**Robotic lawn mower: product brief**

**Who and why**
- For owners of lawns up to 1500 m² who want the grass kept short without doing it themselves.
- Our brand sells online only. The mower travels as a parcel, and no dealer sets it up or repairs it.

**What it must do**
- Keep 1500 m² inside a buried boundary wire, working day and night if needed.
- Cut at least 200 mm wide. The owner sets the cutting height from 20 to 50 mm with the fingers.
- Climb 30 % slopes and cross roots and lawn edges.
- Run 1.08 h per charge at an average of 25 W, on an 18 V battery.
- Turn away from anything it touches, from any side.
- Stop the cutter within 2 s of the stop button being pressed or the mower being lifted (IEC 60335-2-107).

**Limits**
- At most 650 x 450 x 260 mm and 9.5 kg, for one person to carry.
- IP45. It stays outdoors all season and is hosed clean.
- It docks in our existing station: two sprung fingers, 44 mm apart, touch it from the front 60 mm above the ground and give 28 V, 1.3 A.
- Survives a 0.8 m drop in its carton.
- A returned mower with a scratched outside gets new outer parts without its electronics being disturbed.
- The owner changes blades with one hand tool.

**Business**
- 100,000 a year.
- Shop price €799; cost to make at most €190.

**Maker**
- A garden-tool firm with a toolroom, machining, presswork, plastics and rubber moulding, die casting, painting and electronics assembly. Its suppliers offer motors, bearings, springs, wire parts, extrusions, castings and fasteners.

# The design

**What the lawn asks for**

1. **Area and energy.** At 0.38 m/s and 220 mm width the mower sweeps 0.38 x 0.22 x 3600 = 300 m²/h. An hour's mowing takes 25 W x 1.08 h = 27 Wh. At 18 V and 1.3 A that takes about 1.15 h to recharge, so it mows nearly half the day and passes over 1500 m² about twice.

2. **Loads.** I budget 8.3 kg.
   - On a 30 % slope, gravity pulls with 23 N. I allow a tenth of the weight, 8 N, for rolling in grass. Each drive wheel then needs 31 / 2 x 0.1 m = 1.6 N m.
   - With a third of the weight on the casters, each carries 14 N and each drive wheel 27 N. For roots and edges I take five times that: 70 and 135 N.

**Layout**

3. **Two driven front wheels, two casters.** Different wheel speeds steer the mower, so no steering gear is needed. One central caster would be cheaper. But at the centre of gravity, a third of the way back, the line over which the mower tips would lie 101 mm from the middle. With casters at ±95 mm it lies at 132 mm, which is worth having across a slope.

4. **One disc between wheels and casters.** Two 200 mm discs side by side need 400 mm. Within a 450 mm body and with some 75 mm kept between blade tips and outer edge, only 300 mm is left. One 220 mm circle, 125 mm behind the axle, clears the drive wheels by about 30 mm and the swinging casters by about 35 mm.

5. **A loose body over a sealed chassis.** A fixed body with contact strips would need strips on every side, and their cables would pass the seal. Instead the whole body moves on four sprung posts. Four magnets in it stand over three-axis Hall sensors inside the chassis, which read shift and lift through the wall. It also lets a scratched body be changed with the chassis shut.

**Feeling a knock and a lift**

6. **Posts and buffers.** The body shifts freely 5.5 mm back, 3.5 ahead and 2 aside, then squeezes four EPDM buffers by up to 2.5 mm. The chassis with its contents, about 6 kg, brings ½ x 6 x 0.38² = 0.43 J. The buffers take 4 x ½ x 50 N x 2.5 mm = 0.25 J; the post springs take the rest.

7. **Lift.** Each post is held down by only 1.5 N, so the body rises before the casters leave the ground. After 8 mm its deck meets 30 mm washers on the chassis' pegs, and these carry the chassis, not the snap heads.

**Traction**

8. **Gearmotors.** A 36 mm brushless motor with a 76:1 planetary gearbox gives 1.9 N m rated and 4 peak, against 1.6 needed. The 200 mm wheel overhangs on the 10 mm shaft by 26 mm from the gearbox face: 135 N x 26 mm / 98 mm³ = 36 MPa, or 50 with the peak torque; mild steel yields at 235. Two flats drive the wheel. Two staggered rows of 24 lugs, 5 mm high, give grip.

9. **Casters.** A bent 8 mm stainless rod replaces a fork. Swivel and wheel use the same 608 bearings.

**Cutting, and setting its height**

10. **Swinging blades.** A rigid bar would pass every stone's blow to the motor. Three 2.5 g blades swing back under a 196 mm disc instead. Wheels and electronics take some 7 of the 25 W. The other 18 W at 2500 rpm make at most 0.07 N m, and the flat direct-drive motor is rated for 0.1.

11. **Height by hand.** A motor with its driver and sensor would buy comfort the cost can't carry. A knob turns a cam through 144°, which lifts the motor's carrier 30 mm on two 6 mm rods. The cam climbs 12 mm per radian, too steep to hold by friction, so a toothed wheel and sprung pawl hold it in 2.5 mm steps.

**Keeping water out**

12. **One tub, one lid.** The rim has a 4 mm foam cord squeezed to 2.8 mm by 15 screws. Lip seals guard the wheel shafts, a bellows the moving carrier and an O-ring the knob's hub. A membrane vent evens out the pressure, so that a cooling chassis doesn't suck water past its seals.

**Power, stop and wiring**

13. **Battery.** Five 18650 cells in series hold 18 V x 2.1 Ah = 38 Wh, against 27 used.

14. **Stop.** The button lifts two magnets off Hall switches. No field means stop, so a lost magnet stops the mower too. The motor supply drops and three transistors short the cutter's windings.

15. **Leads.** Motor leads leave along the motor's axis and pass through its seat ahead of it. The cutter's leads have slack for 30 mm of travel. Every lead has its own plug size, except the two wheels'.

**Outside, parcel and returns**

16. **Skins.** Body, cover, trim and hatch are ASA coloured right through: it stands sunlight, and painting is saved. Skirt and bumper are PP, which gives under a knock. The cover snaps on with six hooks. Under it, four screws and four snap heads free the body.

**Making**

- *Plastic pieces:* injection moulded. At 100,000 a year the moulds pay, and ribs, bosses and hooks come free. They ask for draft, even walls (3 to 3.5 mm on the large pieces) and rounded inside corners; slides form wheel windows, pin holes and hook notches.
- *Lower chassis, wheels, carrier:* PP-GF30, for stiffness at low cost. Disc and motor plates: PA6-GF30. Mount plungers, cam and pawl: acetal, which slides well on PA6 and steel.
- *Bellows:* moulded EPDM. Buffers: sawn from tube. Gaskets: die-cut.
- *Blades and charging contacts:* stamped strip; the blades are then hardened and ground.
- *Disc hub:* turned aluminium, broached for the key. Blade screws: cold headed. Caster spindles: bent and drilled rod. Springs: coiled from stainless wire.
- *Bought:* motors, battery, bearings, seals, magnets, vent, keypad, display and standard screws.

**Assembly**

1. Fit contacts, bellows, clamp ring and guide rods to the tub.
2. Build the height adjuster and cutter on the bench; lower them in as one unit, then clamp the bellows' cuff and fit the guard from below.
3. Screw in the gearmotors from the sides.
4. Slide boards into their card guides, plug the leads, fit the battery.
5. Plug the display, lay the cord and close the lid; press in the knob's O-ring and snap on the knob.
6. Fit mounts, buffers, casters, wheels and stop button, then hub and disc.
7. Snap on the body with skirt and bumper; add washers and screws on the pegs; clip on cover, trim and hatch.

For service, one hex key changes the blades from below. A blade through the knob's window frees it before the lid comes off.

**Check against the brief**

| Target | Verdict |
|---|---|
| 1500 m² | To be tested; about two passes a day by calculation. Two coils on each sensor board are to find the boundary wire, also untested |
| Width 200 mm | Met, 220 |
| Height 20 to 50 mm by finger | Range met, 35 ± 15 mm between stops; the force at the knob is still to be worked out |
| 30 % slope, roots and edges | Torque for the slope met, 1.6 of 1.9 N m; grip on wet grass, roots and edges to be tested |
| 1.08 h at 25 W, 18 V | Met, 27 of 38 Wh, or of 30 with cells worn to 80 %; their life at some ten charges a day is to be worked out |
| Touch from any side | Missed for low stubs in front: those up to 64 mm high pass under the bumper's hem, and those up to 80 mm through its 90 mm notch, and from some 55 mm up they meet the chassis unfelt. Lower ones can meet the disc's guard unfelt, as its rim stands 26 to 56 mm high with the cutting height. This stays open: the hem must drop below 55 mm, the notch needs a feeler of its own, and a knock on the guard must be sensed too, for instance by the wheel motors' current. Otherwise to be tested; sideways travel is the shortest |
| Cutter stops in 2 s | Missed when hot: the estimate of 1.6 s is for cold windings, and at 120 °C their resistance is 1.4 times as high, which makes it 2.2 s. A lighter disc or a motor of lower resistance must come before the test |
| IEC 60335-2-107, IP45 | To be tested |
| 650 x 450 x 260 mm | Met, about 580 x 390 x 230 |
| 9.5 kg | Met, 8.3 |
| Station | Contacts met in nominal place, 44 mm apart and flat from 58.5 to 73.5 mm height. That leaves 1.5 mm under the fingers' middle, and they must reach some 60 mm behind the nose. The buyer must tell us their length and tolerance, and whether the station itself limits the current, since the mower doesn't. A straight hem at 64 mm would pass only 4 mm above the fingers' middle, and once the 5 mm lugs sink into soft ground it would hang 1 mm below it and strike them. So the bumper has a notch there, 90 mm wide and up to 80 mm above the ground: 20 mm above the fingers' middle, and 15 with the lugs sunk. The two ribs over it end 16 mm higher than the other four. Docking on soft ground is to be tested |
| 0.8 m drop | To be tested |
| New outer parts, chassis shut | Met for the electronics; whether the cover's hooks survive unclipping is to be tested |
| Blades with one tool | Met |
| €190 | Not costed; served by unpainted ASA, bent-rod casters and hand-set height |

Weak spots I accept, but for the last, which is open:
- The guarded margin leaves some 85 mm uncut along walls.
- The casters' push-on washers must be replaced once removed.
- The cutter's windings run hot, by estimate about 120 °C at rated torque in 45 °C air. The motor's supplier must confirm an insulation class for that.

design.py (build123d, millimetres) builds the pieces and their assembly, and ends with product, the parts list, where each made piece names the folder of its shop programs. Its other words: bodies: what moves as one, the first standing still; joins: how the copies of a body hold; joints: a tree, each at 0 in the pose drawn; holds_by: the pair that keeps a setting, or hand, or load; stops: copies that meet at the end of a range; couples: gears, screws, belts and cables; followers: pushed along until they touch; rolls: how it runs on the floor; springs: their two ends; cables: drawn only; order: each copy with the way it comes from, and how far; show: about six seconds of the product at work; along: threaded on before the wire is fixed; flexes: a piece that bends as the hinge; slings: cloth or cord fast to two bodies; bends: pressed aside as the other moves; yearly: how many are made in a year; spec: the ratings, loads, sizes and flows of such a product; drives: what moves each axis; unit: two parts of one bought reducer or screw. Part 1 of 4:

FILE: design.py
"""Robotic lawn mower for 1500 m2: two driven front wheels, two casters, one blade disc, and a body that floats on four posts over a sealed chassis.

The origin lies on the floor under the middle of the drive axle. The nose points to -y, and +x is the mower's own left.
"""

import math
from functools import cache

from build123d import *


WALL, SHELL_WALL, TUB_WALL, RIB = 3, 3.5, 3.5, 2
DRAFT, FINE = math.tan(math.radians(1)), math.tan(math.radians(0.6))
SHUT_OFF = math.tan(math.radians(5))  # the lean of faces on which a mould's halves meet
TUB_FILLET, FILLET, SMALL_FILLET, RIB_FILLET = TUB_WALL / 2, WALL / 2, 1.2, 0.9  # inside corners, half their walls, and a quarter at ribs
SIDES = (1, -1)
SIDE = Plane.YZ  # sketches in y and z; heights on it are x
FRONT = Plane.XZ  # sketches in x and z; heights on it are -y

# Bosses for thread-forming screws, 4.2 and 2.9 across, snap hooks and fits
BOSS_D, PILOT_D, PILOT_DEEP, CLEAR_D = 9, 3.3, 11.5, 4.6
SMALL_BOSS_D, SMALL_PILOT_D, SMALL_CLEAR_D = 6.4, 2.3, 3.2
BARB, HOOK_T, HOOK_TIP, SNAP_PLAY = 0.7, 1.6, 4, 0.2
PRESS, GLUE_GAP = 0.08, 0.1  # on the diameter of a moulded seat

# Body and top cover. Rows from nose to tail: the body's wall (x, y), the cover's edge (x, y), and how far the nose stands out
PLAN = [
    (0, -168, 0, -151, 13),
    (60, -164, 58, -147, 13),
    (115, -153, 109, -136, 12),
    (157, -140, 147, -125, 8),
    (180, -115, 168, -103, 2),
    (189, -68, 177, -62, 0),
    (193, 0, 179, 0, 0),
    (192, 70, 178, 67, 0),
    (187, 138, 173, 134, 0),
    (176, 206, 162, 201, 0),
    (157, 275, 141, 266, 0),
    (128, 334, 111, 319, 0),
    (89, 372, 76, 349, 0),
    (46, 390, 39, 364, 0),
    (0, 395, 0, 368, 0),
]
COVER_EDGE_Z, LEDGE_Z, SHOULDER_DROP, BODY_FOOT_Z = 165, 160, 18, 30
COVER_SHARES = [k / 12 for k in range(13)]
NOSE_Z = (138, 120)
HUMP_TOP, HUMP_Y, HUMP_RADIUS, HUMP_BLEND = 225, -3, 92, 22
BODY_HEM = [(-200, 52), (-135, 46), (-60, 38), (20, 37), (74, 41)]  # y, z
SKIRT_SEAM = [(92, 62), (160, 73), (240, 91), (320, 112), (410, 134)]
WINDOW_ARCH = [(86, 110), (67, 157), (35, 185), (-5, 195), (-48, 183), (-81, 151), (-96, 104)]
WINDOW_SILL, WINDOW_ROUND = (-10, 101), 3
BUMPER = dict(top=136, foot=158, z0=46, z1=118, hem=64)
GRIP, TAIL_R = dict(top=60, foot=76, z0=122, z1=149, floor=368, sill=116), 205
DECK_Z = (155.5, 158.5)
DECK_ENDS, DECK_SIDE = (-96, 128), 126  # the wheels rise between these y, outside this x
DECK_HOLE, DECK_EAR = [(84, 191, 8), (51, 191, 4), (51, 329, 12)], (50, -83)  # the ears reach back round the front buffers
COVER_HOOKS = [(84, -116), (140, 168), (84, 316)]
COVER_NOTCH = (DECK_Z[1], DECK_Z[0] - SNAP_PLAY)
BUMPER_SCREW, BUMPER_SHELF_Z = (40, -143), 113.5
BUMPER_RIBS, BUMPER_RIB_Z = [(22, -148), (76, -147), (122, -137)], 76  # x, and y of the back edge
TENON, TENON_Z, BUMPER_TAB_Z, BUMPER_TAB_W = (2.5, 9), 68, 73, 12  # each rib's foot hooks into a tab of the bumper: from and to, behind the wall
DOCK_NOTCH, DOCK_LIFT = [(50, 50, 0), (40, 80, 10)], 16  # half the notch in the bumper's hem for the station's fingers (x, z, radius); the ribs over it end higher by the lift
SKIRT_SCREWS, SKIRT_SHELF_Z = [(160, 150), (126, 270), (52, 349)], 133
SHELF_DRAFT, SHELF_LEAD = math.tan(math.radians(0.55)), 8
SHELF_HALF = 1.05 + SHELF_LEAD * SHELF_DRAFT + 0.03

# Trim, hatch and stop button
OVAL_Y = (-29, 202)
HATCH_R, TRIM_R, TRIM_HIGH, COVER_HOLE_R, TRIM_BORE_R, TRIM_DEEP = 55, 79, 12, 63, 50, 16
SPINE_Z, SPINE_Y, SPINE_R, CROWN_R = 216, 10, 1650, 700
CROWN_RISE = HATCH_R**2 / (2 * CROWN_R)
HATCH_SEAM_Y, NOTCH_R, NOTCH_DEEP = 197.5, 20, 9
RIPPLE_Y, RIPPLES, RIPPLE_HIGH = 122, (5, 14, 23, 32), 1
DIMPLE_R, DIMPLE, DIMPLE_ROWS, DIMPLE_ANGLES = (65, 69.5, 74), (1.6, 0.3), 21, range(0, 70, 10)  # across and deep; rows along a side, and round the ends
TRIM_HOOKS_Y = (-15, 60, 135, 196)
TRIM_COVES = {1: 0.6, 5: SMALL_FILLET, 6: SMALL_FILLET, 7: SMALL_FILLET}  # corners of its section, counted from the hatch's gap, and their radii
PANEL_SCREW, PANEL_SEAT_Z, TRIM_SHELF_Y, TRIM_SHELF_T = (40, 221), (185.5, 189.5), 215, 2.4
CATCH, CATCH_Z = (26, -60), (205, 205.6)  # the faces of the two magnets that hold the hatch shut with 4 N
HINGE_Y, HINGE_Z, HINGE_X, NECK_R, NECK_T, NECK_DEEP, KNUCKLE_R = 209, 197.5, 12, 15.5, 16, 8.5, 4.5
NECK_WEBS = (184, 210, 236)  # the angles of the webs between a hinge arm's flanges
PIVOT_PIN, PIN_SEAT, PIN_BORE = (4, 12), 3.97, 4.25  # of hatch and stop button: the pin, the hole that grips it and the one that turns on it
LID_RIB, HATCH_RIBS_X, HATCH_RIB_END, PANEL_RIBS_X, PANEL_RIB_END = 1.8, (13.5, 20, 26.5), 15, (10, 29.3), 240
HATCH_OPEN = 100  # past centre, so that it stays open
HATCH_EDGE = Vector(0, HINGE_Y - NECK_R + 0.2, 202), Vector(0, HATCH_SEAM_Y + 1.8, 212)
STOP_HALF, STOP_GAP, STOP_HOLE_R, STOP_PAD_R, STOP_TOP = 43.5, 5.5, 121, (88, 114.5), (186, 181.5)
STOP_PIVOT, STOP_ARM_X, STOP_ARM_T, STOP_ARM_Z, STOP_TURN = (250, 166), 36, 3.4, (160, 172), 9
STOP_RESTS_Y, STOP_SPRING_Y, STOP_SEAT_Z = (212, 279), 303, 177
STOP_APRON_R, STOP_APRON_Z = 68, (168.8, 171.4)  # the web between the arms
STOP_MAGNET_Y, STOP_MAGNET_Z, STOP_TUBE_D = 200, 146.8, 8.6  # 20 mT at the Hall switches; pressed, 5 mT at 70 % of the stroke and 3 at its end

# Skirt, with a flare round each caster
CASTER_X, CASTER_Y = 95, 305
SKIRT_Z, SKIRT_FRONT_Y = (30, 139), 78
SKIRT_SIDE = [(79, 44), (230, 34), (430, 31.5), (430, 137.5), (140, 134.5), (79, 52)]  # y, z
FLARE_R, FLARE_HIGH, APRON = 74, 68, 24
GILLS, GILL_LONG = [((282, 97), (260, 44), 2), ((228, 86), (203, 42), 2), ((168, 72), (148, 44), 1.2)], 40  # top and foot (y, z), and height

# Drive wheels: heights run outward from the wheel's inner face
AXLE_Z, WHEEL_X, WHEEL_R, RIM_R, WHEEL_W, LUGS = 100, 136, 100, 95, 30, 24
WEB_Z, RIM_T, CUP_R, CUP_Z, CAP_R, CAP_TOP, CAP_HOOK_X = (23.5, 27), 3.8, 17, 22, 19, 38, 13
FINGER_R, FINGER_W, ACCENT_T, ACCENT_LINE, SPOKE_TURN = (30, 82), 18, 2.4, 3.4, 30
STUDS, STUD_D, STUD_HEAD = [(40, 33), (70, 31), (35, -33)], 3, (5, 1.2)  # radius and angle
SHAFT_D, SHAFT_FLAT, SHAFT_END = 10, 4, CUP_Z - 0.1  # two flats; the washer bottoms on the end
CAP_NOTCH = (CUP_Z, CUP_Z - WALL - SNAP_PLAY)

# Wheel gearmotors and their plates
SEAT_X, GEAR_D, GEAR_LONG, MOTOR_LONG, GEAR_RATIO, GEAR_PCD = 125, 36, 42, 56, 76, 28
PLATE_SCREWS = [(y, z) for y in (-24, 24) for z in (-15, 15)]
SEAL_D, SEAL_T, GASKET, GASKET_T, GASKET_GAP = 16, 4, (44, 36.4), 1.52, 1.2

# Sealed chassis: the outside of its wall at the rim
TUB = [(66, -120, 14), (80, -78, 20), (114, -52, 16), (114, 52, 20), (84, 150, 40), (76, 215, 30), (60, 316, 18)]
RIM_Z, FLOOR_Z, DOME_Z, RIM_WIDE, LID_Z = 131, 57.5, 79.5, 8, 146
DOME = [(60, 2, 70), (140, 90, 14), (140, 400, 14)]
FLOOR_RIBS = [(45, 111, -28, 76), (-111, -45, -28, 76), (-111, 111, -12, 78)]  # from x, to x, y, top
DOME_RIBS = [((-x, y), (x, y)) for x, y in ((88, 52), (75, 196), (71, 222), (67, 252), (62, 282))] + [((x, 222), (x, 282)) for x in (-36, 0, 36)]
CABLE_FORK, FORK_Z = (-72, 150, -81.6), (119, 127)  # x, y, and x in the wall
CORD_D, GROOVE, GROOVE_DEEP = 4, (0.3, 5.7), 2.8
RIM_SCREWS = [(0, -133), *((s * x, y) for s in SIDES for x, y in [(70, -129), (127, -41), (127, 42), (107, 118), (93, 180), (84, 250), (34, 329)])]
CONSOLE, CONSOLE_Z, CONSOLE_SLOPE = [(54, -82, 48), (66, 60, 80), (66, 177, 24)], 186, 0.14
DIAL_R, DIAL_Z, DIAL_TICKS, KNOB_Z, KNOB_R, POINTER = 42, 179, 7, (184.3, 198), 17, (30, 8)
DISPLAY_Y, DISPLAY, KEYPAD_Y, TAIL_SLOT_Y, VENT_Y, VENT_D = 22, (58, 24), (-72, 74), 50, 252, 12

# Body mounts
MOUNTS = [(s * x, y) for x, y in [(102, -110), (108, 205)] for s in SIDES]
MOUNT_EAR, WELL_R, WELL_Z, GUIDE_R, GUIDE_Z, STEM_D = 23, 17.5, 77, 14.5, (89, 98), 12
POST_SPRING_Z, HEAD_D, LIFT = (108, 141), 14, 8
HEAD_ROOT_Z, PRONG_W, SPIGOT_LONG = 146, 11, 6
# Rubber buffers on pegs of the chassis end the body's travel, and carry the chassis by their washers when the mower is lifted
PEGS, PEG_TOP = [(s * 57, y) for y in (-104, 268) for s in SIDES], DECK_Z[1] + LIFT
BUFFER, PEG_WASHER = (BOSS_D, 19, 20), (4.3, 30, 1.5)  # bore, outside and length
FLOAT, CRUSH = dict(back=5.5, ahead=3.5, aside=2), 2.5  # free travel, and the buffers' give: at 0.38 m/s springs and buffers take 0.45 J with 50 N a peg
BUMP = (-FLOAT["ahead"] - CRUSH, FLOAT["back"] + CRUSH)
# Each of the deck's four magnets stands 12 over a three-axis Hall sensor, which reads its shift and lift
MAGNET, DECK_MAGNET_Z, SENSOR_X = (6, 3), 151.5, (30, 57)

# Casters
CASTER_R, CASTER_W, CASTER_RIM_R, TRAIL, CASTER_SCREW_R, CASTER_BOSS_Z = 38, 30, 33, 20, 22, 105
ROD_D, BEND_R, SPINDLE_SIDE, SPINDLE_CHAMFER = 7.938, 12, 28, 0.5  # 5/16 in stock rod, a slip fit in the bearings
SPINDLE = [(0, 0, 138), (0, 0, 93), (SPINDLE_SIDE, 7, 76), (SPINDLE_SIDE, TRAIL, CASTER_R), (-18, TRAIL, CASTER_R)]
CROSS_PIN = (2, 12)
BALL_RACE, SPACER = dict(bore=8, inner=12.5, outer=22, wide=7), (8.2, 11, 12)  # 608

# Cutting module, drawn at a cutting height of 35, about the disc's axis
DISC_Y, CUT_Z, CUT_TRAVEL, KNOB_TURN = 125, 35, 15, 72
CARRIER_TRAVEL = CUT_TRAVEL + 0.5  # the knob meets its stops first
TIP_R, BLADE, BLADE_R, BLADE_BEVEL = 110, (35, 18, 0.61), 85, 15
BLADE_TIP, BLADE_HOLE, HUB_CHAMFER = math.sqrt(TIP_R**2 - (BLADE[1] / 2) ** 2) - BLADE_R, 6, 0.5
INSERT = dict(knurl=6.3, hole=5.6, long=8, flange=8, flange_t=1)
DISC_R, DISC_Z, HUB_R, HUB_Z, HUB_PCD, SPINDLE_D = 98, (36.5, 39.5), 16, (37, 46, 52), 23, 8
HUB_BOSS_D, KEY = 14, (2, 5)  # the key's width, and its reach from the axis
BLADE_ANGLES, HUB_ANGLES = (90, 210, 330), (60, 180, 300)
BLADE_SCREW = dict(head=10, high=2.8, shoulder=5.7, long=DISC_Z[0] - CUT_Z, thread=7, socket=3, deep=2)
GUARD_R, GUARD_Z = 116, (41, 48, 50.5)
CUTTER_D, CUTTER_Z, CUTTER_PCD = 57, (54, 87), 42
MOTOR_ANGLES, GUARD_ANGLES, LARGE_WASHER = (0, 120, 240), (60, 180, 300), (4.3, 12, 1)  # three of the motor's six holes hold it, and three the guard
MOTOR_SEAL, MOTOR_GROOVE = (50, 1.5), (2, 1.15)  # an O-ring outside the screws; its groove's width and depth
FOLDS, FOLD_R, FOLD_OFFSET = 4, (36.6, 45.1), 1.3  # bellows of 50 Shore A, 0.9 thick: 2 N at either end of the travel
CUFF_T, CUFF_TOP, BAND = 2, 58, (5, 0.6, 0.4)  # the clamp band's width and thickness, and how far it squeezes the cuff
CARRIER_R, CARRIER_TOP, ROD_X, EAR_Z, FOLLOWER_Z, FOLLOWER_D = 34, 140, 52, 113.3, 135, 5
OPENING_R, RING_Z, FRAME_Z = 47, (84.6, 87.6), (163, 166)
RING_R, RING_RIB, RING_SCREWS = (43, 68), (46.5, 49, 94), [(63, 0), (0, 63), (-63, 0), (0, -63)]  # with the frame's legs, eight screws draw it down
ROD_BORES = {1: 6.2, -1: 6.5}  # the wider one takes up the error in the rods' spacing
ROD_Z = (RING_Z[1] + 0.4, FRAME_Z[0])
FRAME_LEGS = [(x, y) for x in (-45, 45) for y in (-35, 35)]
CAM_R, CAM_SPAN, CAM_Z, STUB_D, STUB_FLAT, STUB_TOP = (18.5, 21.5, 30), 84, 132.15, 11, 4, 176
CAM_TOP, RAMP_T = FRAME_Z[0] - 0.2, 3.3
TEETH, TEETH_R, DETENT_HUB_D, DETENT_TOP = 30, (28, 31), 18.3, 195
KNOB_CATCH_Z, KNOB_CATCH_W = 186.4, 3.4
KNOB_SEAL, KNOB_SEAL_Z, KNOB_GLAND_D = (18, 2), 181.8, 21.5  # an O-ring between the hub and the lid's collar, squeezed by 0.4
LEAD_IN, LEAD_SLOPE = 0.5, math.tan(math.radians(18))  # on both, for the ring to pass (ISO 3601-2)
PAWL_Y, PAWL_W, PAWL_T, PAWL_BACK = (-28.6, -58), 12, 3.6, -74

# Battery, boards and charging contacts
BATTERY, BATTERY_Y, BRACKET_X, BRACKET_Z = (94, 21, 68), -78, 58, 76
BOARD_T = 1.6
MAIN_BOARD, MAIN_AT = (170, 76), (-52, 102)  # width and height; y of its back and z of its middle
SENSOR_BOARDS, SENSOR_Y, SENSOR_Z = ((100, 54), (132, 54)), (-108, 205), 115  # front and rear
HALL_Y, HALL_DEEP = 24.4, 0.7  # on the board, and over its face
DECK_MAGNETS = [(s * x, y + way * (BOARD_T + HALL_DEEP)) for x, y, way in zip(SENSOR_X, SENSOR_Y, SIDES) for s in SIDES]
CARD_GUIDE_Z, WEB_ANGLES, BACK_RIB_X = 126, (-45, 0, 0), 33
DISPLAY_BOARD, DISPLAY_BOARD_AT, DISPLAY_HOLES = (84, 92), (-6, 175.6), [(x, y) for x in (-36, 36) for y in (-36, 40)]
JST = dict(PH=(2, 3.9, 4.5, 6), XH=(2.5, 4.9, 5.8, 7), VH=(3.96, 5.56, 8.5, 9.4))  # pitch, length beyond the pins, width and height
# Each lead has a plug of its own size, but for the two wheels'
PLUGS = dict(Wheel=("XH", 8), Cutter=("VH", 4), Hall=("PH", 5), Front=("PH", 6), Display=("PH", 7), Rear=("PH", 8), Battery=("VH", 3), Charge=("VH", 2))
MAIN_SOCKETS = dict(Wheel=[(-65, 29), (65, 29)], Cutter=[(-24, 29)], Hall=[(-42, 29)], Front=[(19, 29)], Display=[(0, 29)], Rear=[(39, 29)], Battery=[(0, -6)], Charge=[(0, -26)])
SENSOR_SOCKET, DISPLAY_SOCKET = (0, 20), (0, 14)
CONTACT_X, CONTACT_Y, CONTACT, CONTACT_T = 22, -102, (18, 18.4, 16), 0.76  # its width, reach and rise
CONTACT_BEND, CONTACT_TAIL, CONTACT_HOLE = 1, 8, 4.3
BONDED_SEAL, SMALL_BONDED_SEAL = (4.5, 7, 1), (3.1, 6.4, 1)
CONTACT_SEAL, CONTACT_GROOVE = (6, 2), (2.6, 1.55)  # O-ring; its groove's width and depth

# Coil springs
POST_SPRING = dict(outer=12, wire=1.4, active_coils=13, free_length=35, fitted_length=POST_SPRING_Z[1] - POST_SPRING_Z[0])
SPIGOT_R = POST_SPRING["outer"] / 2 - POST_SPRING["wire"] + 0.12  # the end coils grip it with 20 N, against the 4 N that raise a plunger
LIFT_SPRING = dict(outer=19, wire=1, active_coils=4, free_length=22, fitted_length=GUIDE_Z[1] - WELL_Z - WALL)  # so soft that the body rises before the casters do
STOP_SPRING = dict(outer=9.6, wire=0.8, active_coils=9, free_length=42, fitted_length=STOP_SEAT_Z - LID_Z)
PAWL_SPRING = dict(outer=5, wire=0.6, active_coils=10, free_length=20, fitted_length=PAWL_Y[1] - PAWL_BACK)


def ring(points, parts=8):
    """A closed smooth wire through points that stand at even steps."""
    count, edges = len(points), []
    at = lambda i: Vector(*points[i % count])
    way = lambda i: ((at(i + 1) - at(i - 1)) * 8 - at(i + 2) + at(i - 2)) / 12
    cuts = [round((k + 0.5) * count / parts) for k in range(parts + 1)]
    for a, b in zip(cuts, cuts[1:]):
        edges.append(Edge.make_spline([at(i) for i in range(a, b + 1)], [way(a), way(b)], parameters=list(range(b - a + 1)), scale=False))
    return Wire(edges)


def skin(*bands, caps=()):
    """The solid inside bands of rings: two rings give a ruled face, more a smooth one. Flat rings in caps are closed."""
    faces = [f for band in bands for f in Shell.make_loft([ring(r) for r in band], ruled=len(band) == 2).faces()]
    return Solid(Shell(faces + [Face(ring(r)) for r in caps])).fix()


def straight(*rings):
    return [list(pair) for pair in zip(rings, rings[1:])]


def outline(points, z=0.0, grow=0.0):
    """A polygon of corners (x, y, radius), counter-clockwise, with its sides moved out by grow."""
    corners = []
    for a, b, c in zip([points[-1], *points], points, [*points[1:], points[0]]):
        at = Vector(b[0], b[1], z)
        u, v = (at - Vector(a[0], a[1], z)).normalized(), (Vector(c[0], c[1], z) - at).normalized()
        turn = math.atan2(u.cross(v).Z, u.dot(v))
        out = Vector(u.Y + v.Y, -u.X - v.X).normalized()
        at += out * (grow / math.cos(turn / 2))
        r = b[2] + grow * math.copysign(1, turn) if len(b) > 2 and b[2] else 0
        reach = r * abs(math.tan(turn / 2))
        corners.append((at - u * reach, at - out * math.copysign(r / math.cos(turn / 2) - r, turn), at + v * reach, r))
    edges = []
    for (start, mid, end, r), after in zip(corners, [*corners[1:], corners[0]]):
        edges += [Edge.make_three_point_arc(start, mid, end)] if r else []
        edges += [Edge.make_line(end, after[0])] if (after[0] - end).length > 1e-4 else []
    return Wire(edges)


def prism(points, z0, z1, grow=0.0, draft=DRAFT, on=Plane.XY):
    """An outline drawn from z0 to z1, narrowing on its way by draft (a negative one widens it)."""
    if not draft:
        return on * Solid.extrude(Face(outline(points, z0, grow)), (0, 0, z1 - z0))
    return on * Solid.make_loft([outline(points, z0, grow), outline(points, z1, grow - draft * abs(z1 - z0))], ruled=True)


def post(x, y, z0, z1, d, draft=DRAFT, on=Plane.XY):
    """A round post or hole, d across at z1 and wider by draft toward z0."""
    base = Plane((x, y, z0), z_dir=(0, 0, z1 - z0))
    high = abs(z1 - z0)
    return on * (Solid.make_cone(d / 2 + draft * high, d / 2, high, base) if draft else Solid.make_cylinder(d / 2, high, base))


def turned(points, on=Plane.XY):
    """A profile of corners (r, z, radius), revolved about z."""
    return on * Solid.revolve(Plane.XZ * Face(outline(points)), 360, Axis.Z)


def box(x0, x1, y0, y1, r=0.0):
    (x0, x1), (y0, y1) = sorted((x0, x1)), sorted((y0, y1))
    return [(x0, y0, r), (x1, y0, r), (x1, y1, r), (x0, y1, r)]


def bar(a, b, wide, r=0.0):
    """The outline of a rib from a to b."""
    a, b = Vector(*a), Vector(*b)
    side = (b - a).normalized().cross(Vector(0, 0, 1)) * (wide / 2)
    return [(p.X, p.Y, r) for p in (a + side, b + side, b - side, a - side)]


def both(half):
    """A whole outline from its +x half, which runs from nose to tail."""
    return [*half, *((-p[0], *p[1:]) for p in reversed(half))]


def oval(r, y0=OVAL_Y[0], y1=OVAL_Y[1]):
    return box(-r, r, y0 - r, y1 + r, r)


def polar(r, degrees, at=(0, 0)):
    return at[0] + r * math.cos(math.radians(degrees)), at[1] + r * math.sin(math.radians(degrees))


def blend(a, b, width):
    """The greater of a and b, rounded over width where they meet."""
    return max(a, b) + max(width - abs(a - b), 0) ** 2 / (4 * width)


@cache
def stations(steps=4):
    """PLAN all round the body, on a cubic spline, with the wall's outward normal added to each row."""
    rows = PLAN + [(-r[0], r[1], -r[2], *r[3:]) for r in PLAN[-2:0:-1]]
    count, poles = len(rows), [list(r) for r in rows]
    for _ in range(40):
        poles = [[(6 * v - a - b) / 4 for v, a, b in zip(rows[i], poles[i - 1], poles[(i + 1) % count])] for i in range(count)]
    out = []
    for i in range(count):
        near = [poles[(i + k) % count] for k in (-1, 0, 1, 2)]
        for t in (k / steps for k in range(steps)):
            weights = ((1 - t) ** 3, 3 * t**3 - 6 * t * t + 4, -3 * t**3 + 3 * t * t + 3 * t + 1, t**3)
            slopes = (-((1 - t) ** 2), 3 * t * t - 4 * t, -3 * t * t + 2 * t + 1, t * t)
            dx, dy = (sum(w * p[k] for w, p in zip(slopes, near)) for k in (0, 1))
            row = [sum(w * p[k] for w, p in zip(weights, near)) / 6 for k in range(5)]
            out.append((*row, dy / math.hypot(dx, dy), -dx / math.hypot(dx, dy)))
    return out


def spine(y):
    """The height of the hatch's edge."""
    return SPINE_Z - SPINE_R + math.sqrt(SPINE_R**2 - (y - SPINE_Y) ** 2)


def ray(station):
    """From the oval's middle line to the cover's edge: the start's y, the direction and the length."""
    y = min(max(station[3], OVAL_Y[0]), OVAL_Y[1])
    length = math.hypot(station[2], station[3] - y)
    return y, station[2] / length, (station[3] - y) / length, length


def cover_point(station, r):
    """The cover's top at r along a station's ray: a dome from the trim to the edge, with a hump over each wheel."""
    y0, ux, uy, length = ray(station)
    x, y, s = ux * r, y0 + uy * r, (r - TRIM_R) / (length - TRIM_R)
    top = spine(y0 + uy * min(r, TRIM_R)) - TRIM_HIGH
    flat = 0.35 + 0.15 * uy
    dome = top - (top - COVER_EDGE_Z) * (flat * s + (1 - flat) * s**2.3 if s > 0 else 0)
    inward = PLAN[6][2] - abs(x)
    hump = HUMP_TOP - 0.1 * inward - 0.0036 * inward * abs(inward) - (y - HUMP_Y) ** 2 / (2 * HUMP_RADIUS)
    return Vector(x, y, blend(dome, hump, HUMP_BLEND))


def cover_ring(share, depth=0.0, out=0.0):
    """A ring on the cover, from 0 at its hole to 1 at its edge, sunk by depth square to the surface and moved out by out."""
    rows, points = stations(), []
    radius = lambda s: COVER_HOLE_R + share * (ray(s)[3] - COVER_HOLE_R) + out
    for before, here, after in zip([rows[-1], *rows], rows, [*rows[1:], rows[0]]):
        along = cover_point(after, radius(after)) - cover_point(before, radius(before))
        across = cover_point(here, radius(here) + 2) - cover_point(here, radius(here) - 2)
        points.append(cover_point(here, radius(here)) - Vector(0, 0, depth / max(abs(along.cross(across).normalized().Z), 0.65)))
    return points


def wall_ring(z, depth=0.0):
    """The body's wall at height z, depth behind its outside."""
    t = min(max((NOSE_Z[0] - z) / (NOSE_Z[0] - NOSE_Z[1]), 0), 1)
    out = lambda nose: (LEDGE_Z - SHOULDER_DROP - z) * DRAFT + nose * t * t * (3 - 2 * t) - depth * math.hypot(1, nose * 6 * t * (1 - t) / (NOSE_Z[0] - NOSE_Z[1]))
    return [Vector(x + nx * out(nose), y + ny * out(nose), z) for x, y, _, _, nose, nx, ny in stations()]


def body_bands(depth, blend_over=0.0):
    """The body's surface from its foot to the flange under the cover's edge, depth behind its outside; the corner at the flange is blended over that length to each side."""
    edge, arch = cover_ring(1), cover_ring(1, 1)
    steep = [e.Z - a.Z for e, a in zip(edge, arch)]
    ledge = [Vector(e.X, e.Y, LEDGE_Z + (e.Z - COVER_EDGE_Z) * 0.99) for e in edge]
    seam = [p - Vector(0, 0, depth * k) for p, k in zip(ledge, steep)] if depth else ledge
    rise = [p.Z - LEDGE_Z for p in ledge]
    low = [w - Vector(s[5], s[6]) * (h * 0.8 * DRAFT) + Vector(0, 0, h * 0.8) for w, s, h in zip(wall_ring(LEDGE_Z - SHOULDER_DROP, depth), stations(), rise)]
    knee = [Vector(w.X - s[5] * 0.6, w.Y - s[6] * 0.6, p.Z - 4 - h * 0.12) for w, p, s, h in zip(low, seam, stations(), rise)]
    flange = [Vector(p.X, p.Y, s.Z - h * 0.03) for p, s, h in zip(cover_ring(1, 0, -8), seam, rise)]
    before, after = ([s + (p - s).normalized() * blend_over for s, p in zip(seam, far)] for far in (knee, flange))
    curve = lambda rings, steps: [[a * (1 - t) ** 2 + b * (2 * t * (1 - t)) + c * t * t for a, b, c in zip(*rings)] for t in (k / steps for k in range(steps + 1))]
    corner = [curve((before, seam, after), 2)] if blend_over else []
    nose = [wall_ring(NOSE_Z[1] + (NOSE_Z[0] - NOSE_Z[1]) * k / 6, depth) for k in range(7)]
    return [[wall_ring(BODY_FOOT_Z, depth), nose[0]], nose, [nose[-1], low], curve((low, knee, before), 4), *corner, [after, flange]]


def hem(lift=0.0):
    """All that lies under the body's lower edge, with the notches for bumper and grip."""
    front, rear = ([(y, z + lift) for y, z in line] for line in (BODY_HEM, SKIRT_SEAM))
    step = Edge.make_spline([front[-1], rear[0]], tangents=[(1, 0.6), (1, 0.2)])
    floor = [rear[-1], (rear[-1][0], 0), (front[0][0], 0), front[0]]
    line = Wire([Edge.make_spline(front), step, Edge.make_spline(rear), *(Edge.make_line(a, b) for a, b in zip(floor, floor[1:]))])
    under = Solid.extrude(Plane.YZ.offset(-260) * Face(line), (520, 0, 0))
    return [under, prism(bumper_outline(0), 90, 260, lift, 0, FRONT), prism(grip_outline(90), -460, -340, lift, 0, FRONT)]


def bumper_outline(z):
    slope = (BUMPER["foot"] - BUMPER["top"]) / (BUMPER["z1"] - BUMPER["z0"])
    return both([(BUMPER["top"] + slope * (BUMPER["z1"] - z), z, 0), (BUMPER["top"], BUMPER["z1"], 10)])


def grip_outline(z, r=0):
    slope = (GRIP["foot"] - GRIP["top"]) / (GRIP["z1"] - GRIP["z0"])
    return both([(GRIP["top"] + slope * (GRIP["z1"] - z), z, r), (GRIP["top"], GRIP["z1"], 9)])


def window(side, grow=0.0):
    """The wheel window, widening outward; grow widens it by that share."""
    def edge(x, k):
        place = lambda p: (side * x, HUMP_Y + (p[0] - HUMP_Y) * k, 140 + (p[1] - 140) * (2 * k - 1))
        arch = [place(p) for p in WINDOW_ARCH]
        return Wire([Edge.make_spline(arch), Edge.make_three_point_arc(arch[-1], place(WINDOW_SILL), arch[0])])
    return Solid.make_loft([edge(176, 0.94 + grow), edge(216, 1.1 + grow)], ruled=True)


def oval_ring(r, above, crowned=0):
    """A ring at r from the oval's middle line, above the hatch's edge by above."""
    arc = [polar(r, a) for a in range(-90, 1, 10)]
    half = [(x, y + OVAL_Y[0]) for x, y in arc] + [(r, OVAL_Y[0] + (OVAL_Y[1] - OVAL_Y[0]) * k / 20) for k in range(1, 20)] + [(x, OVAL_Y[1] - y) for x, y in reversed(arc)]
    rise = lambda x: crowned * CROWN_RISE * (1 - (x / r) ** 2)
    return [Vector(x, y, spine(y) + above + rise(x)) for x, y in half + [(-x, y) for x, y in half[-2:0:-1]]]


def cove(before, corner, after, r):
    """Three rows (radius, height, crown) that round a corner of the trim's section by r."""
    flat = lambda row: Vector(row[0], row[1] + row[2] * CROWN_RISE / 2)
    u, v = flat(before) - flat(corner), flat(after) - flat(corner)
    reach = r / math.tan(math.radians(u.get_angle(v)) / 2)
    a, b = ([c + (e - c) * reach / way.length for c, e in zip(corner, end)] for end, way in ((before, u), (after, v)))
    return [a, [0.3 * (p + q) + 0.4 * c for p, q, c in zip(a, b, corner)], b]


def crown(depth):
    """All under the hatch's doubly curved top, sunk by depth."""
    top, wide = SPINE_R + CROWN_RISE - depth, 70
    edge = top - wide**2 / (2 * CROWN_R)
    corners = [(wide, 0, edge), (wide, 0, top - 90), (-wide, 0, top - 90), (-wide, 0, edge)]
    section = Wire([Edge.make_three_point_arc(corners[-1], (0, 0, top), corners[0]), *(Edge.make_line(a, b) for a, b in zip(corners, corners[1:]))])
    return Pos(0, SPINE_Y, SPINE_Z - SPINE_R) * Solid.revolve(Rot(5, 0, 0) * Face(section), -16, Axis.X)


def skirt_line(z, depth):
    """The skirt's plan at height z, depth behind its outside: tucked in under the body, and flared round both casters."""
    t = (z - SKIRT_Z[0]) / FLARE_HIGH
    flare, points = FLARE_R * (1 - 0.12 * t - 0.62 * t * t), []
    for p, s in zip(wall_ring(SKIRT_Z[1], SHELL_WALL + 0.6), stations()):
        if p.Y > SKIRT_FRONT_Y - 30:
            n = Vector(s[5], s[6])
            tuck = min(max((p.Y - 110) / 280, 0), 1) * 0.24 * blend(SKIRT_Z[1] - 14 - z, 0, 14)
            lo, hi = -tuck - 1, 70
            for _ in range(30):
                mid = (lo + hi) / 2
                q = p + n * mid
                ahead = max(CASTER_Y - q.Y, 0)
                fender = flare - math.hypot(abs(q.X) - CASTER_X, q.Y - CASTER_Y)
                apron = blend(0, APRON * (1 - 1.4 * t) * min(ahead / 50, (q.Y - 110) / 150, 1), 6) - 1.5
                inside = blend(apron - mid - tuck, fender, 34) > 0
                lo, hi = (mid, hi) if inside else (lo, mid)
            points.append(Vector(p.X + n.X * lo, p.Y + n.Y * lo, z))
    for i in reversed(range(len(points) // 2)):  # it only widens toward the front, so that the mould shuts with draft along its edge
        x = max(points[i].X, points[i + 1].X + SHUT_OFF * (points[i + 1].Y - points[i].Y) * (points[i].Y > 200))
        points[i], points[-1 - i] = (Vector(s * x, points[i].Y, z) for s in SIDES)
    if depth:
        lower, upper = skirt_line(z - 1, 0), skirt_line(z + 1, 0)
        for i, (a, b) in enumerate(zip([points[0], *points], [*points[1:], points[-1]])):
            normal = (b - a).cross(upper[i] - lower[i]).normalized()
            flat = Vector(normal.X, normal.Y)
            lower[i] = points[i] - flat * (depth / flat.length**2)
        return lower
    return points


def skirt_loft(outer, inner=None, past=0):
    """The skirt's wall between two depths, or with one depth all that it encloses."""
    sections = []
    for k in range(15):
        z = SKIRT_Z[0] - past + (SKIRT_Z[1] - SKIRT_Z[0] + 2 * past) * k / 14
        a = skirt_line(z, outer)
        edges = [Edge.make_spline(a, parameters=list(range(len(a))))]
        if inner is None:
            edges.append(Edge.make_line(a[-1], a[0]))
        else:
            b = skirt_line(z, inner)[::-1]
            edges += [Edge.make_line(a[-1], b[0]), Edge.make_spline(b, parameters=list(range(len(b)))), Edge.make_line(b[-1], a[0])]
        sections.append(Wire(edges))
    return Solid.make_loft(sections)


def skirt_x(y, z):
    line = skirt_line(z, 0)
    a, b = next((a, b) for a, b in zip(line, line[1:]) if b.Y > y)
    return a.X + (b.X - a.X) * (y - a.Y) / (b.Y - a.Y)


def gill(side, top, foot, high):
    """A step on the skirt's flank that faces the rear, and runs out toward the front and at both ends."""
    sections = []
    for t, share in ((0, -0.3), (0.15, 0.8), (0.4, 1), (0.7, 0.6), (1, -0.3)):
        y, z = top[0] + (foot[0] - top[0]) * t**0.8, top[1] + (foot[1] - top[1]) * t
        corners = [(y + 3, -0.9), (y, high * share), (y - GILL_LONG, -0.6), (y - GILL_LONG / 2, -2.2)]
        sections.append(Wire.make_polygon([(side * (skirt_x(v, z) + out), v, z) for v, out in corners]))
    return Solid.make_loft(sections, ruled=True)


def stop_outline(r0, r1, half):
    """The stop button's plan: a band round the oval's rear end."""
    at = lambda x, r: Vector(x, OVAL_Y[1] + math.sqrt(r * r - x * x))
    return Wire([Edge.make_three_point_arc(at(-half, r0), at(0, r0), at(half, r0)), Edge.make_line(at(half, r0), at(half, r1)), Edge.make_three_point_arc(at(half, r1), at(0, r1), at(-half, r1)), Edge.make_line(at(-half, r1), at(-half, r0))])


def cut(*solids):
    add(list(solids), mode=Mode.SUBTRACT)


def level(shape, z):
    """The edges that lie at height z."""
    return ShapeList(e for e in shape.edges() if all(abs((e @ t).Z - z) < 0.001 for t in (0, 0.5, 1)))


def rounded(solid, z, r):
    """The solid with its edges at height z rounded."""
    return solid.fillet(r, level(solid, z))


def add_filleted(part, solid, r):
    """Adds the solid, and rounds the corner in which it meets the part."""
    add(solid)
    fillet(part.edges(Select.NEW), r)


def pilot(x, y, z, way, d=PILOT_D, deep=PILOT_DEEP, on=Plane.XY, draft=FINE):
    """A screw's pilot hole with its lead-in, from z along way."""
    profile = [(0, -0.5), (d / 2 + 0.5, -0.5), (d / 2 + 0.5, 0), (d / 2, 0.6), (d / 2 - draft * deep, deep), (0, deep)]
    return on * (Plane((x, y, z), z_dir=(0, 0, way)) * turned(profile))


def hook(x, y, root, top, bottom, wide=10, slope=0.0):
    """A snap hook that hangs from root. Its notch holds an edge at x, between top and bottom, and its barb looks outward."""
    side = math.copysign(1, x)
    face = [(-HOOK_T, bottom - HOOK_TIP), (-0.2, bottom - HOOK_TIP), (BARB, bottom - 1), (BARB, top), (BARB + 0.6, top), (BARB + 0.6 + (root - top) * FINE, root), (-HOOK_T - (root - bottom + HOOK_TIP) * FINE, root)]
    arm = prism([(x + side * u, z) for u, z in face[:: int(side)]], -y - wide, -y + wide, 0, 0, FRONT)
    arm &= prism(box(x - 5, x + 5, y - wide / 2, y + wide / 2), bottom - HOOK_TIP, root, 0, -FINE)
    return arm - notch(x, y, top, bottom, wide + 2, slope)


def notch(x, y, top, bottom, wide, slope=0.0, reach=3):
    corners = [(y + u, z + u * slope) for u, z in [(-wide / 2, bottom), (wide / 2, bottom), (wide / 2, top), (-wide / 2, top)]]
    return prism(corners, x, x + math.copysign(reach, x), 0, 0, SIDE)


def hollow_leg(x, y, z0, z1):
    """A leg that a screw at its foot draws down, and the room in it for the driver."""
    leg = post(x, y, z1, z0, 13.6, FINE)
    return leg, [post(x, y, z1 + 1, z0 + WALL, 9, FINE), post(x, y, z0 - 1, z0 + WALL + 1, CLEAR_D, 0)]


def d_shape(d, flat, z0, z1, draft=FINE):
    """A shaft or bore with one flat, on its +x side; the sizes hold at z1."""
    return post(0, 0, z0, z1, d, draft) & prism(box(-d, flat, -d, d), z1, z0, 0, -draft)


def shelf(x0, x1, y0, y1, z):
    """A level ledge round height z that thickens from y0 to y1, for draft."""
    return prism(box(x0, x1, z - 1.05, z + 1.05), -y0, -y1, 0, -SHELF_DRAFT, FRONT)


# The floating body


def deck(y0, y1):
    """The flat frame under the cover, between y0 and y1."""
    edge = [Vector(p.X, p.Y, DECK_Z[0]) for p in cover_ring(1, 0, -3.5)]
    plate = Solid.extrude(Face(ring(edge)), (0, 0, DECK_Z[1] - DECK_Z[0]))
    ear = [(DECK_SIDE, DECK_EAR[1], 6), (*DECK_EAR, 4), (DECK_EAR[0], y1, 0)]
    half = [(DECK_SIDE, y0, 0), *ear] if y1 < 0 else [(200, y0, 0), (200, y1, 0)]
    return plate & prism(both(half), 150, 170, 0, 0)


def body_room(depth=SHELL_WALL / 2):
    """All inside the body's wall at that depth, up to the middle of its deck."""
    middle = body_bands(depth)
    foot = [Vector(p.X, p.Y, 0) for p in middle[0][0]]
    level = [Vector(p.X, p.Y, sum(DECK_Z) / 2) for p in cover_ring(1, 0, -13)]
    return skin([foot, middle[0][0]], *middle, [middle[-1][-1], level], caps=[foot, level])


def window_rim(wall, side):
    """The edges where a window meets the outside of the wall."""
    opening = window(side).shell()
    near = [e for e in wall.edges() if side * (e @ 0.5).X > 180 and abs((e % 0.5).X) < 0.7 and opening.distance_to(e @ 0.5) < 0.01]
    return [e for e in near if wall.is_inside(e @ 0.5 - Vector(side, 0, 0))]


def rib_front(x):
    """The y at which the bumper's rib at x meets the wall."""
    line, edge = wall_ring(BUMPER["z1"], SHELL_WALL + 0.3), abs(x) + 1.3
    a, b = next((a, b) for a, b in zip(line, line[1:]) if b.X > edge)
    return a.Y + (b.Y - a.Y) * (edge - a.X) / (b.X - a.X)


def dock_lift(x):
    """How much higher the bumper's rib at x ends, to leave room for the station's fingers."""
    return DOCK_LIFT if abs(x) < DOCK_NOTCH[1][0] else 0


def bumper_rib(x, back):
    """A rib under the deck that takes the knocks on the bumper into the body; its tenon holds the bumper's hem against a pull."""
    y, z0, z1, top = rib_front(x), BUMPER_RIB_Z + dock_lift(x), BUMPER["z1"] + 1, DECK_Z[0] + 1
    (near, far), foot = TENON, TENON_Z + dock_lift(x)
    tenon = [(y + near, z0), (y + near + 0.1, foot + 3), (y + near + 1.5, foot), (y + far - 1.5, foot), (y + far - 0.1, foot + 3), (y + far, z0)]
    side = [(y + (z1 - z0) * FINE, z0), *tenon, (y + far + 2, z0), (back - (top - z1) * DRAFT, z1), (back, top), (-200, top), (-200, z1), (y, z1)]
    return prism(side, x - 3, x + 3, 0, 0, SIDE) & prism(box(x - 0.8, x + 0.8, -210, -100), TENON_Z, top, 0, -FINE)


def rib_root(x, back, rings):
    """The fillets in which the bumper's rib at x meets the wall, whose inside runs through rings."""
    curves = [Edge.make_spline(line[:14]) for line in rings]
    feet = [Vector(curve.intersect(SIDE.offset(x)).vertex()) for curve in curves]
    path, r, sunk, sections = Edge.make_spline(feet), SHELL_WALL / 2, 0.25, []
    for curve, foot in zip(curves, feet):
        along, inward, half = curve.tangent_at(foot), path.tangent_at(foot).cross(Vector(1, 0, 0)), 0.8 + (foot.Z - TENON_Z) * FINE
        arc = [polar(r, a, (half + r - sunk, r - sunk)) for a in (180, 225, 270)]
        right, left = ([foot + along * (s * u / along.X) + inward * v for u, v in [*arc, (arc[-1][0], -1)]] for s in SIDES)
        lines = [(left[0], right[0]), right[2:], (right[3], left[3]), left[:1:-1]]
        sections.append(Wire([Edge.make_three_point_arc(*right[:3]), Edge.make_three_point_arc(*left[2::-1]), *(Edge.make_line(*ends) for ends in lines)]))
    return Solid.make_loft(sections) & prism(box(x - 9, x + 9, -200, min(back, feet[-1].Y) - 0.5), feet[0].Z + 0.4, LEDGE_Z, 0, 0)


def buffer_slot(x, y):
    """The deck's opening round a buffer."""
    r = BUFFER[1] / 2
    return box(x - r - FLOAT["aside"], x + r + FLOAT["aside"], y - r - FLOAT["back"], y + r + FLOAT["ahead"], 4)


@cache
def make_body():
    """A ring wall with a window over each wheel; its deck takes the mounts, the cover and the screws of skirt and bumper."""
    outer, inner = body_bands(0), body_bands(SHELL_WALL, FILLET)
    hangers = [(s * x, y, SKIRT_SHELF_Z + SHELF_HALF) for x, y in SKIRT_SCREWS for s in SIDES] + [(s * BUMPER_SCREW[0], BUMPER_SCREW[1], BUMPER_SHELF_Z + SHELF_HALF) for s in SIDES]
    room, roots = body_room(), [rib_root(*rib, inner[1] + inner[3]) for rib in BUMPER_RIBS]
    with BuildPart() as body:
        add(skin(*outer, [outer[-1][-1], inner[-1][-1]], *inner, [inner[0][0], outer[0][0]]))
        for tool in hem():
            cut(tool)
        for s in SIDES:
            cut(window(s))
            fillet(window_rim(body.part, s), WINDOW_ROUND)
        add(deck(-200, DECK_ENDS[0]))
        add(deck(DECK_ENDS[1], 400) - prism(both([(DECK_HOLE[0][0], 100, 0), *DECK_HOLE]), 150, 170, 0, 0))
        add([post(x, y, DECK_Z[0] + 1, z, BOSS_D - 0.4, FINE) for x, y, z in hangers] + [post(x, y, DECK_Z[0] + 1, DECK_MAGNET_Z - 2, 9.4) for x, y in DECK_MAGNETS])
        add([bumper_rib(s * x, back) & room for x, back in BUMPER_RIBS for s in SIDES])
        add(roots + [root.mirror(SIDE) for root in roots])
        cut(*(pilot(x, y, z, 1, deep=12) for x, y, z in hangers), *(post(x, y, LEDGE_Z + 2, z + 14, 4, FINE) for x, y, z in hangers))
        cut(*(post(x, y, DECK_MAGNET_Z, LEDGE_Z, MAGNET[0] + GLUE_GAP, 0) for x, y in DECK_MAGNETS))
        slots = [box(s * (x + 0.05), s * (x - 4.5), y - 5.2, y + 5.2) for x, y in COVER_HOOKS for s in SIDES]
        slots += [box(x - HEAD_D / 2 - 0.05, x + HEAD_D / 2 + 0.05, y - 6.1, y + 6.1) for x, y in MOUNTS] + [buffer_slot(*peg) for peg in PEGS]
        cut(*(prism(slot, 150, 162, 0, 0) for slot in slots))
    return body.part


@cache
def make_top_cover():
    """A dome with a hump over each wheel; six hooks hold it in the deck of the body."""
    top, under = [cover_ring(s, 0, -1.2 * s) for s in COVER_SHARES], [cover_ring(s, WALL) for s in COVER_SHARES]
    with BuildPart() as cover:
        add(skin(top, *straight(top[-1], cover_ring(1, 0.8, -0.1), under[-1]), under, [under[0], top[0]]))
        cut(Solid.extrude(Face(stop_outline(COVER_HOLE_R - 5, STOP_HOLE_R, STOP_HALF + STOP_GAP)), (0, 0, 250)))
        room = cover_room(1.5)
        add([hook(s * x, y, 205, *COVER_NOTCH) & room for x, y in COVER_HOOKS for s in SIDES])
    return cover.part


def cover_room(depth):
    """All under the cover's surface at that depth."""
    rings = [cover_ring(s, depth) for s in COVER_SHARES]
    middle, foot = ([Vector(p.X, p.Y, z) for p in points] for points, z in ((cover_ring(0, 0, -10), 180), (rings[-1], 60)))
    return skin([middle, rings[0]], rings, [rings[-1], foot], caps=[middle, foot])


def trim_notch(y):
    """Where the trim's hook at y holds the cover's edge: top, bottom and slope."""
    return spine(y) - TRIM_HIGH + 0.1, spine(y) - TRIM_HIGH - WALL - 0.2, spine(y + 0.5) - spine(y - 0.5)


def under_spine(above):
    """All that lies under the line of the hatch's edge, shifted up by above."""
    return post(SPINE_Y, SPINE_Z - SPINE_R + above, -150, 150, 2 * SPINE_R, 0, SIDE)


def dimples(trim):
    """Rows of shallow dimples across the trim's face, along both sides and part of the way round the ends."""
    rows = [(OVAL_Y[0] + (OVAL_Y[1] - OVAL_Y[0]) * k / DIMPLE_ROWS, 0) for k in range(1, DIMPLE_ROWS)] + [(y, s * a) for y, s in zip(OVAL_Y[::-1], SIDES) for a in DIMPLE_ANGLES]
    (d, deep), tools = DIMPLE, []
    radius = d * d / (8 * deep) + deep / 2
    for y, a in rows:
        for at in (polar(r, a, (0, y)) for r in DIMPLE_R):
            for s in SIDES:
                point, normal = trim.find_intersection_points(Axis((s * at[0], at[1], 240), (0, 0, -1)))[0]
                tools.append(Plane(point, z_dir=normal) * Pos(0, 0, radius - deep) * Rot(0, 90, 0) * Solid.make_sphere(radius))
    return tools

@cache
def make_trim():
    """The oval frame in which the hatch lies; eight hooks hold it in the cover."""
    # Radius, height over the hatch's edge, and how much of the hatch's crown it follows
    face = [(TRIM_R - 0.04, -9.4, 0), (73, -6, 0.3), (66.5, -2.9, 0.65), (60.5, -0.7, 0.9), (HATCH_R + 0.7, 0, 1)]
    seat = [(HATCH_R + 0.5, -WALL - 0.15, 1), (TRIM_BORE_R + 0.3, -WALL - 0.15, 1), (TRIM_BORE_R, -TRIM_DEEP, 0), (TRIM_BORE_R + 2.2, -TRIM_DEEP, 0), (TRIM_BORE_R + 2.5, -5.8, 1)]
    back = [(57.8, -5.8, 1), (58.2, -3, 1), (66, -5.6, 0.65), (76, -10.4, 0), (76.3, -TRIM_HIGH + 0.25, 0), (TRIM_R, -TRIM_HIGH + 0.25, 0)]
    rows, bands, last = face[-1:] + seat + back + face[:1], [face], face[-1]
    for k, row in enumerate(rows[1:], 1):
        bend = cove(*rows[k - 1 : k + 2], TRIM_COVES[k]) if k in TRIM_COVES else [row]
        bands += [[last, bend[0]], bend] if k in TRIM_COVES else [[last, row]]
        last = bend[-1]
    floor = (under_spine(0.1 - TRIM_DEEP + TRIM_SHELF_T) - under_spine(0.1 - TRIM_DEEP)) & prism(oval(TRIM_BORE_R + 0.8), 170, 220, 0, 0)
    r, top = TRIM_BORE_R + 0.2, TRIM_SHELF_T - TRIM_DEEP
    arc = [oval_ring(*row) for row in cove((r, 0, 0), (r, top, 0), (0, top, 0), FILLET)]
    shelf_root = skin(arc, *straight(arc[-1], oval_ring(r + 0.4, top - 1), arc[0]))
    (x, y), (low, high) = PANEL_SCREW, PANEL_SEAT_Z
    shelf_edge = [(x - 3, TRIM_SHELF_Y, 6), (TRIM_BORE_R + 2, TRIM_SHELF_Y - 45), (60, TRIM_SHELF_Y - 45), (60, 280)]
    with BuildPart() as trim:
        add(skin(*([oval_ring(*row) for row in band] for band in bands)))
        cut(*dimples(trim.part))
        add([hook(s * (COVER_HOLE_R - 0.1), at, spine(at) - 2.6, *trim_notch(at)[:2], 8, trim_notch(at)[2]) for at in TRIM_HOOKS_Y for s in SIDES])
        # A drained shelf for the rear panel's screws, which runs out along the wall, and an arm for the catch's magnet
        add([(floor + shelf_root) & prism(both(shelf_edge), 170, 220, 0, 0), floor & prism(bar(CATCH, (CATCH[0] + 13, CATCH[1] - 16), 10), 170, 220, 0, 0)])
        add([post(s * x, y, low, high, 8, 0) for s in SIDES] + [post(*CATCH, spine(CATCH[1]) - TRIM_DEEP - 0.4, CATCH_Z[0], 10.4)])
        cut(*(post(s * x, y, low - 1, high + 1, SMALL_CLEAR_D, 0) for s in SIDES), post(0, OVAL_Y[1] + TRIM_BORE_R - 4, 170, 190, 5, 0))
        cut(post(*CATCH, CATCH_Z[0] - MAGNET[1], CATCH_Z[0] + 1, MAGNET[0] + GLUE_GAP, 0))
    return trim.part


def lid_plate():
    """Hatch and rear panel as one plate."""
    return prism(oval(HATCH_R), 185, 225, 0, 0) & (crown(0) - crown(WALL))


def hatch_back(z0):
    """What lies behind the hatch's slanted rear edge, down to z0."""
    low, high = HATCH_EDGE
    foot = [(low.Y, z0)] if z0 < low.Z else []
    return prism([*foot, (280, z0), (280, high.Z), (high.Y, high.Z), (low.Y, low.Z)], -80, 80, 0, 0, SIDE)


def outside_neck(side):
    """All from the inner face of a hinge arm outward; that face has draft."""
    return prism(box(side * HINGE_X, side * 200, 150, 250), 212, 170, 0, FINE)


def gooseneck(side):
    """The hinge arm that swings round the panel's edge, and meets it when the hatch is open. It is cored from its side, and bears 30 N on the open hatch's nose."""
    at = lambda r, degrees: Vector(0, *polar(r, degrees, (HINGE_Y, HINGE_Z)))
    edge_z = spine(HATCH_SEAM_Y) + CROWN_RISE - (HINGE_X + NECK_T) ** 2 / (2 * CROWN_R) - WALL
    stop = math.degrees(math.atan2(edge_z - HINGE_Z, HATCH_SEAM_Y - HINGE_Y)) + HATCH_OPEN + 0.5
    outer, up = NECK_R + NECK_DEEP, Vector(0, 0, 8.8)
    heel = stop + math.degrees(math.asin(NECK_DEEP / outer))
    on_spoke = lambda along, behind: at(along, stop) + at(behind, stop + 90) - at(0, 0)
    spoke = [at(NECK_R, stop), at(0, 0), on_spoke(0, KNUCKLE_R - 0.1), on_spoke(12, NECK_DEEP), at(outer, heel)]
    root = [at(outer, 180), at(outer, 180) + up, HATCH_EDGE[0] + (HATCH_EDGE[1] - HATCH_EDGE[0]) * 0.4, HATCH_EDGE[0], at(NECK_R, 180)]
    lines = [*zip(spoke, spoke[1:]), *zip(root, root[1:])]
    arcs = [Edge.make_three_point_arc(at(r, 180), at(r, 200), at(r, end)) for r, end in ((NECK_R, stop), (outer, heel))]
    arm = Solid.extrude(Pos(side * HINGE_X) * Face(Wire(arcs + [Edge.make_line(*line) for line in lines])), (side * NECK_T, 0, 0))
    arm += post(HINGE_Y, HINGE_Z, side * HINGE_X, side * (HINGE_X + NECK_T), 2 * KNUCKLE_R, 0, SIDE)
    groove = [(2.5, WALL), (NECK_DEEP - 2.5, WALL), (NECK_DEEP - 2.3, NECK_T + 1), (2.3, NECK_T + 1)]
    section = Face(Wire.make_polygon([at(NECK_R + u, 180) + Vector(side * (HINGE_X + v), 0, 0) for u, v in groove]))
    arm -= [Solid.revolve(section, stop - 166, Axis(at(0, 0), (1, 0, 0))), Solid.extrude(section, (0, 0, HATCH_EDGE[0].Z - HINGE_Z - 0.1))]
    pocket = [on_spoke(*corner) for corner in ((6, 2.4), (outer - 3.5, 2.4), (outer - 3.5, NECK_DEEP - 2.4), (12.5, NECK_DEEP - 2.4), (6, 3.9))]
    arm -= prism([(p.Y, p.Z) for p in pocket], side * (HINGE_X + NECK_T + 1), side * (HINGE_X + WALL), 0, DRAFT, SIDE)
    webs = [(at(NECK_R + 1, a), at(outer - 1, a)) for a in NECK_WEBS] + [(on_spoke(NECK_R + 1, 1), on_spoke(outer - 3.2, NECK_DEEP - 2))]
    arm += [prism(bar((a.Y, a.Z), (b.Y, b.Z), 2.6), side * (HINGE_X + 1), side * (HINGE_X + NECK_T), 0, DRAFT, SIDE) for a, b in webs]
    return arm & outside_neck(side)


def lid_rib(x, edge):
    """A rib at x under hatch or rear panel; edge is its lower edge (y, z), from front to rear."""
    side = prism([*edge, (edge[-1][0], 220), (edge[0][0], 220)], x - 3, x + 3, 0, 0, SIDE)
    return side & prism(box(x - LID_RIB / 2, x + LID_RIB / 2, -100, 280), 220, 190, 0.15, FINE) & crown(WALL / 2)


@cache
def make_hatch():
    """It has a finger notch at its nose, ripples on top, and two hinge arms whose load six ribs lead into it."""
    tilt = math.degrees(math.asin((RIPPLE_Y - SPINE_Y) / SPINE_R))
    neck = HINGE_Y - NECK_R - NECK_DEEP + 0.8
    with BuildPart() as hatch:
        add(lid_plate())
        cut(hatch_back(172), post(0, OVAL_Y[0] - HATCH_R - NOTCH_R + NOTCH_DEEP, 190, 230, 2 * NOTCH_R, 0))
        for r in RIPPLES:
            sag = r * r / 4 * (1 / CROWN_R + 1 / SPINE_R)
            place = Pos(0, RIPPLE_Y, spine(RIPPLE_Y) + CROWN_RISE - sag) * Rot(-tilt, 0, 40)
            wave = Edge.make_three_point_arc((r - 3.4, 0, -0.8), (r, 0, RIPPLE_HIGH), (r + 3.4, 0, -0.8))
            add(place * Solid.revolve(Face(Wire([wave, Edge.make_line(wave @ 1, wave @ 0)])), 360, Axis.Z))
        add([gooseneck(s) for s in SIDES] + [post(*CATCH, spine(CATCH[1]), CATCH_Z[1], 9)])
        add([lid_rib(s * x, [(HATCH_RIB_END, SPINE_Z - 0.5), (neck, HINGE_Z + 0.2)]) for x in HATCH_RIBS_X for s in SIDES])
        cut(post(HINGE_Y, HINGE_Z, -34, 34, PIN_BORE, 0, SIDE), post(*CATCH, CATCH_Z[1] - 1, CATCH_Z[1] + MAGNET[1], MAGNET[0] + GLUE_GAP, 0), post(*CATCH, CATCH_Z[1], spine(CATCH[1]) - 1.5, 4.5))
    return hatch.part


@cache
def make_rear_panel():
    """The fixed end of the oval, with the lugs of the hinge and ribs that back its stop; two screws draw it down on the trim."""
    (x, y), r = PANEL_SCREW, KNUCKLE_R + 0.5
    lug = [(HINGE_Y - r, HINGE_Z - r, r - 0.2), (HINGE_Y + r, HINGE_Z - r, r - 0.2), (HINGE_Y + r + 0.4, 203.4), (HINGE_Y - r - 0.4, 203.4)]
    low = HINGE_Z - r + 0.5
    edge = [(HATCH_SEAM_Y + 0.6, 204), (HINGE_Y - r - 1, low), (y + 4, low), (PANEL_RIB_END, 199)]
    with BuildPart() as panel:
        add(lid_plate() & prism(box(-70, 70, HATCH_SEAM_Y, 280), 180, 230, 0, 0))
        add([prism(lug, -40, 40, 0, 0, SIDE) & prism(box(s * (HINGE_X + NECK_T + 0.2), s * (HINGE_X + NECK_T + 4.4), 190, 230), 204, 190, 0, FINE) for s in SIDES])
        add([post(s * x, y, spine(y) - 0.5, PANEL_SEAT_Z[1], SMALL_BOSS_D - 0.4) for s in SIDES])
        add([lid_rib(s * at, edge) for at in PANEL_RIBS_X for s in SIDES] + [prism(bar((-x, y), (x, y), LID_RIB), spine(y) - 0.8, low + 0.5, 0, FINE)])
        cut(*(post(HINGE_Y, HINGE_Z, s * HINGE_X, s * 34, PIN_SEAT, 0, SIDE) for s in SIDES), *(pilot(s * x, y, PANEL_SEAT_Z[1], 1, SMALL_PILOT_D, 11) for s in SIDES))
    return panel.part


def grip_block(grow, y0, y1, draft):
    return prism(grip_outline(GRIP["sill"], 7), -y0, -y1, grow, draft, FRONT)


@cache
def make_skirt():
    """It closes the tail round the casters, and carries the grip."""
    tail = post(0, PLAN[-1][1] - TAIL_R, 100, 170, 2 * TAIL_R, 0)
    with BuildPart() as skirt:
        add(skirt_loft(0, SHELL_WALL) & prism(SKIRT_SIDE, -250, 250, 0, 0, SIDE))
        add([gill(s, *step) for step in GILLS for s in SIDES])
        inside, edges = skirt_loft(SHELL_WALL / 2), [200, *(x - SHELF_LEAD for x, y in SKIRT_SCREWS)]
        for (x, y), outer in zip(SKIRT_SCREWS, edges):
            add([inside & shelf(s * (x - SHELF_LEAD), s * (outer + 1), y - SHELF_LEAD, 400, SKIRT_SHELF_Z) for s in SIDES])
        add(grip_block(-1.2, GRIP["floor"] - WALL, 400, -FINE) & tail)
        cut(grip_block(-1.2 - WALL, GRIP["floor"], 402, -DRAFT))
        cut(*(post(s * x, y, 125, 140, CLEAR_D, 0) for x, y in SKIRT_SCREWS for s in SIDES))
    return skirt.part


def bumper_edge():
    return prism(bumper_outline(BUMPER["hem"]), 100, 190, -1.2, -FINE, FRONT)


def mortise(x, z0, z1):
    """The slot that takes the tenon of the rib at x: snug fore and aft, with room sideways for the bumper to grow in the sun."""
    return prism(box(x - 1.4, x + 1.4, rib_front(x) + TENON[0], rib_front(x) + TENON[1]), z0, z1, 0, 0)
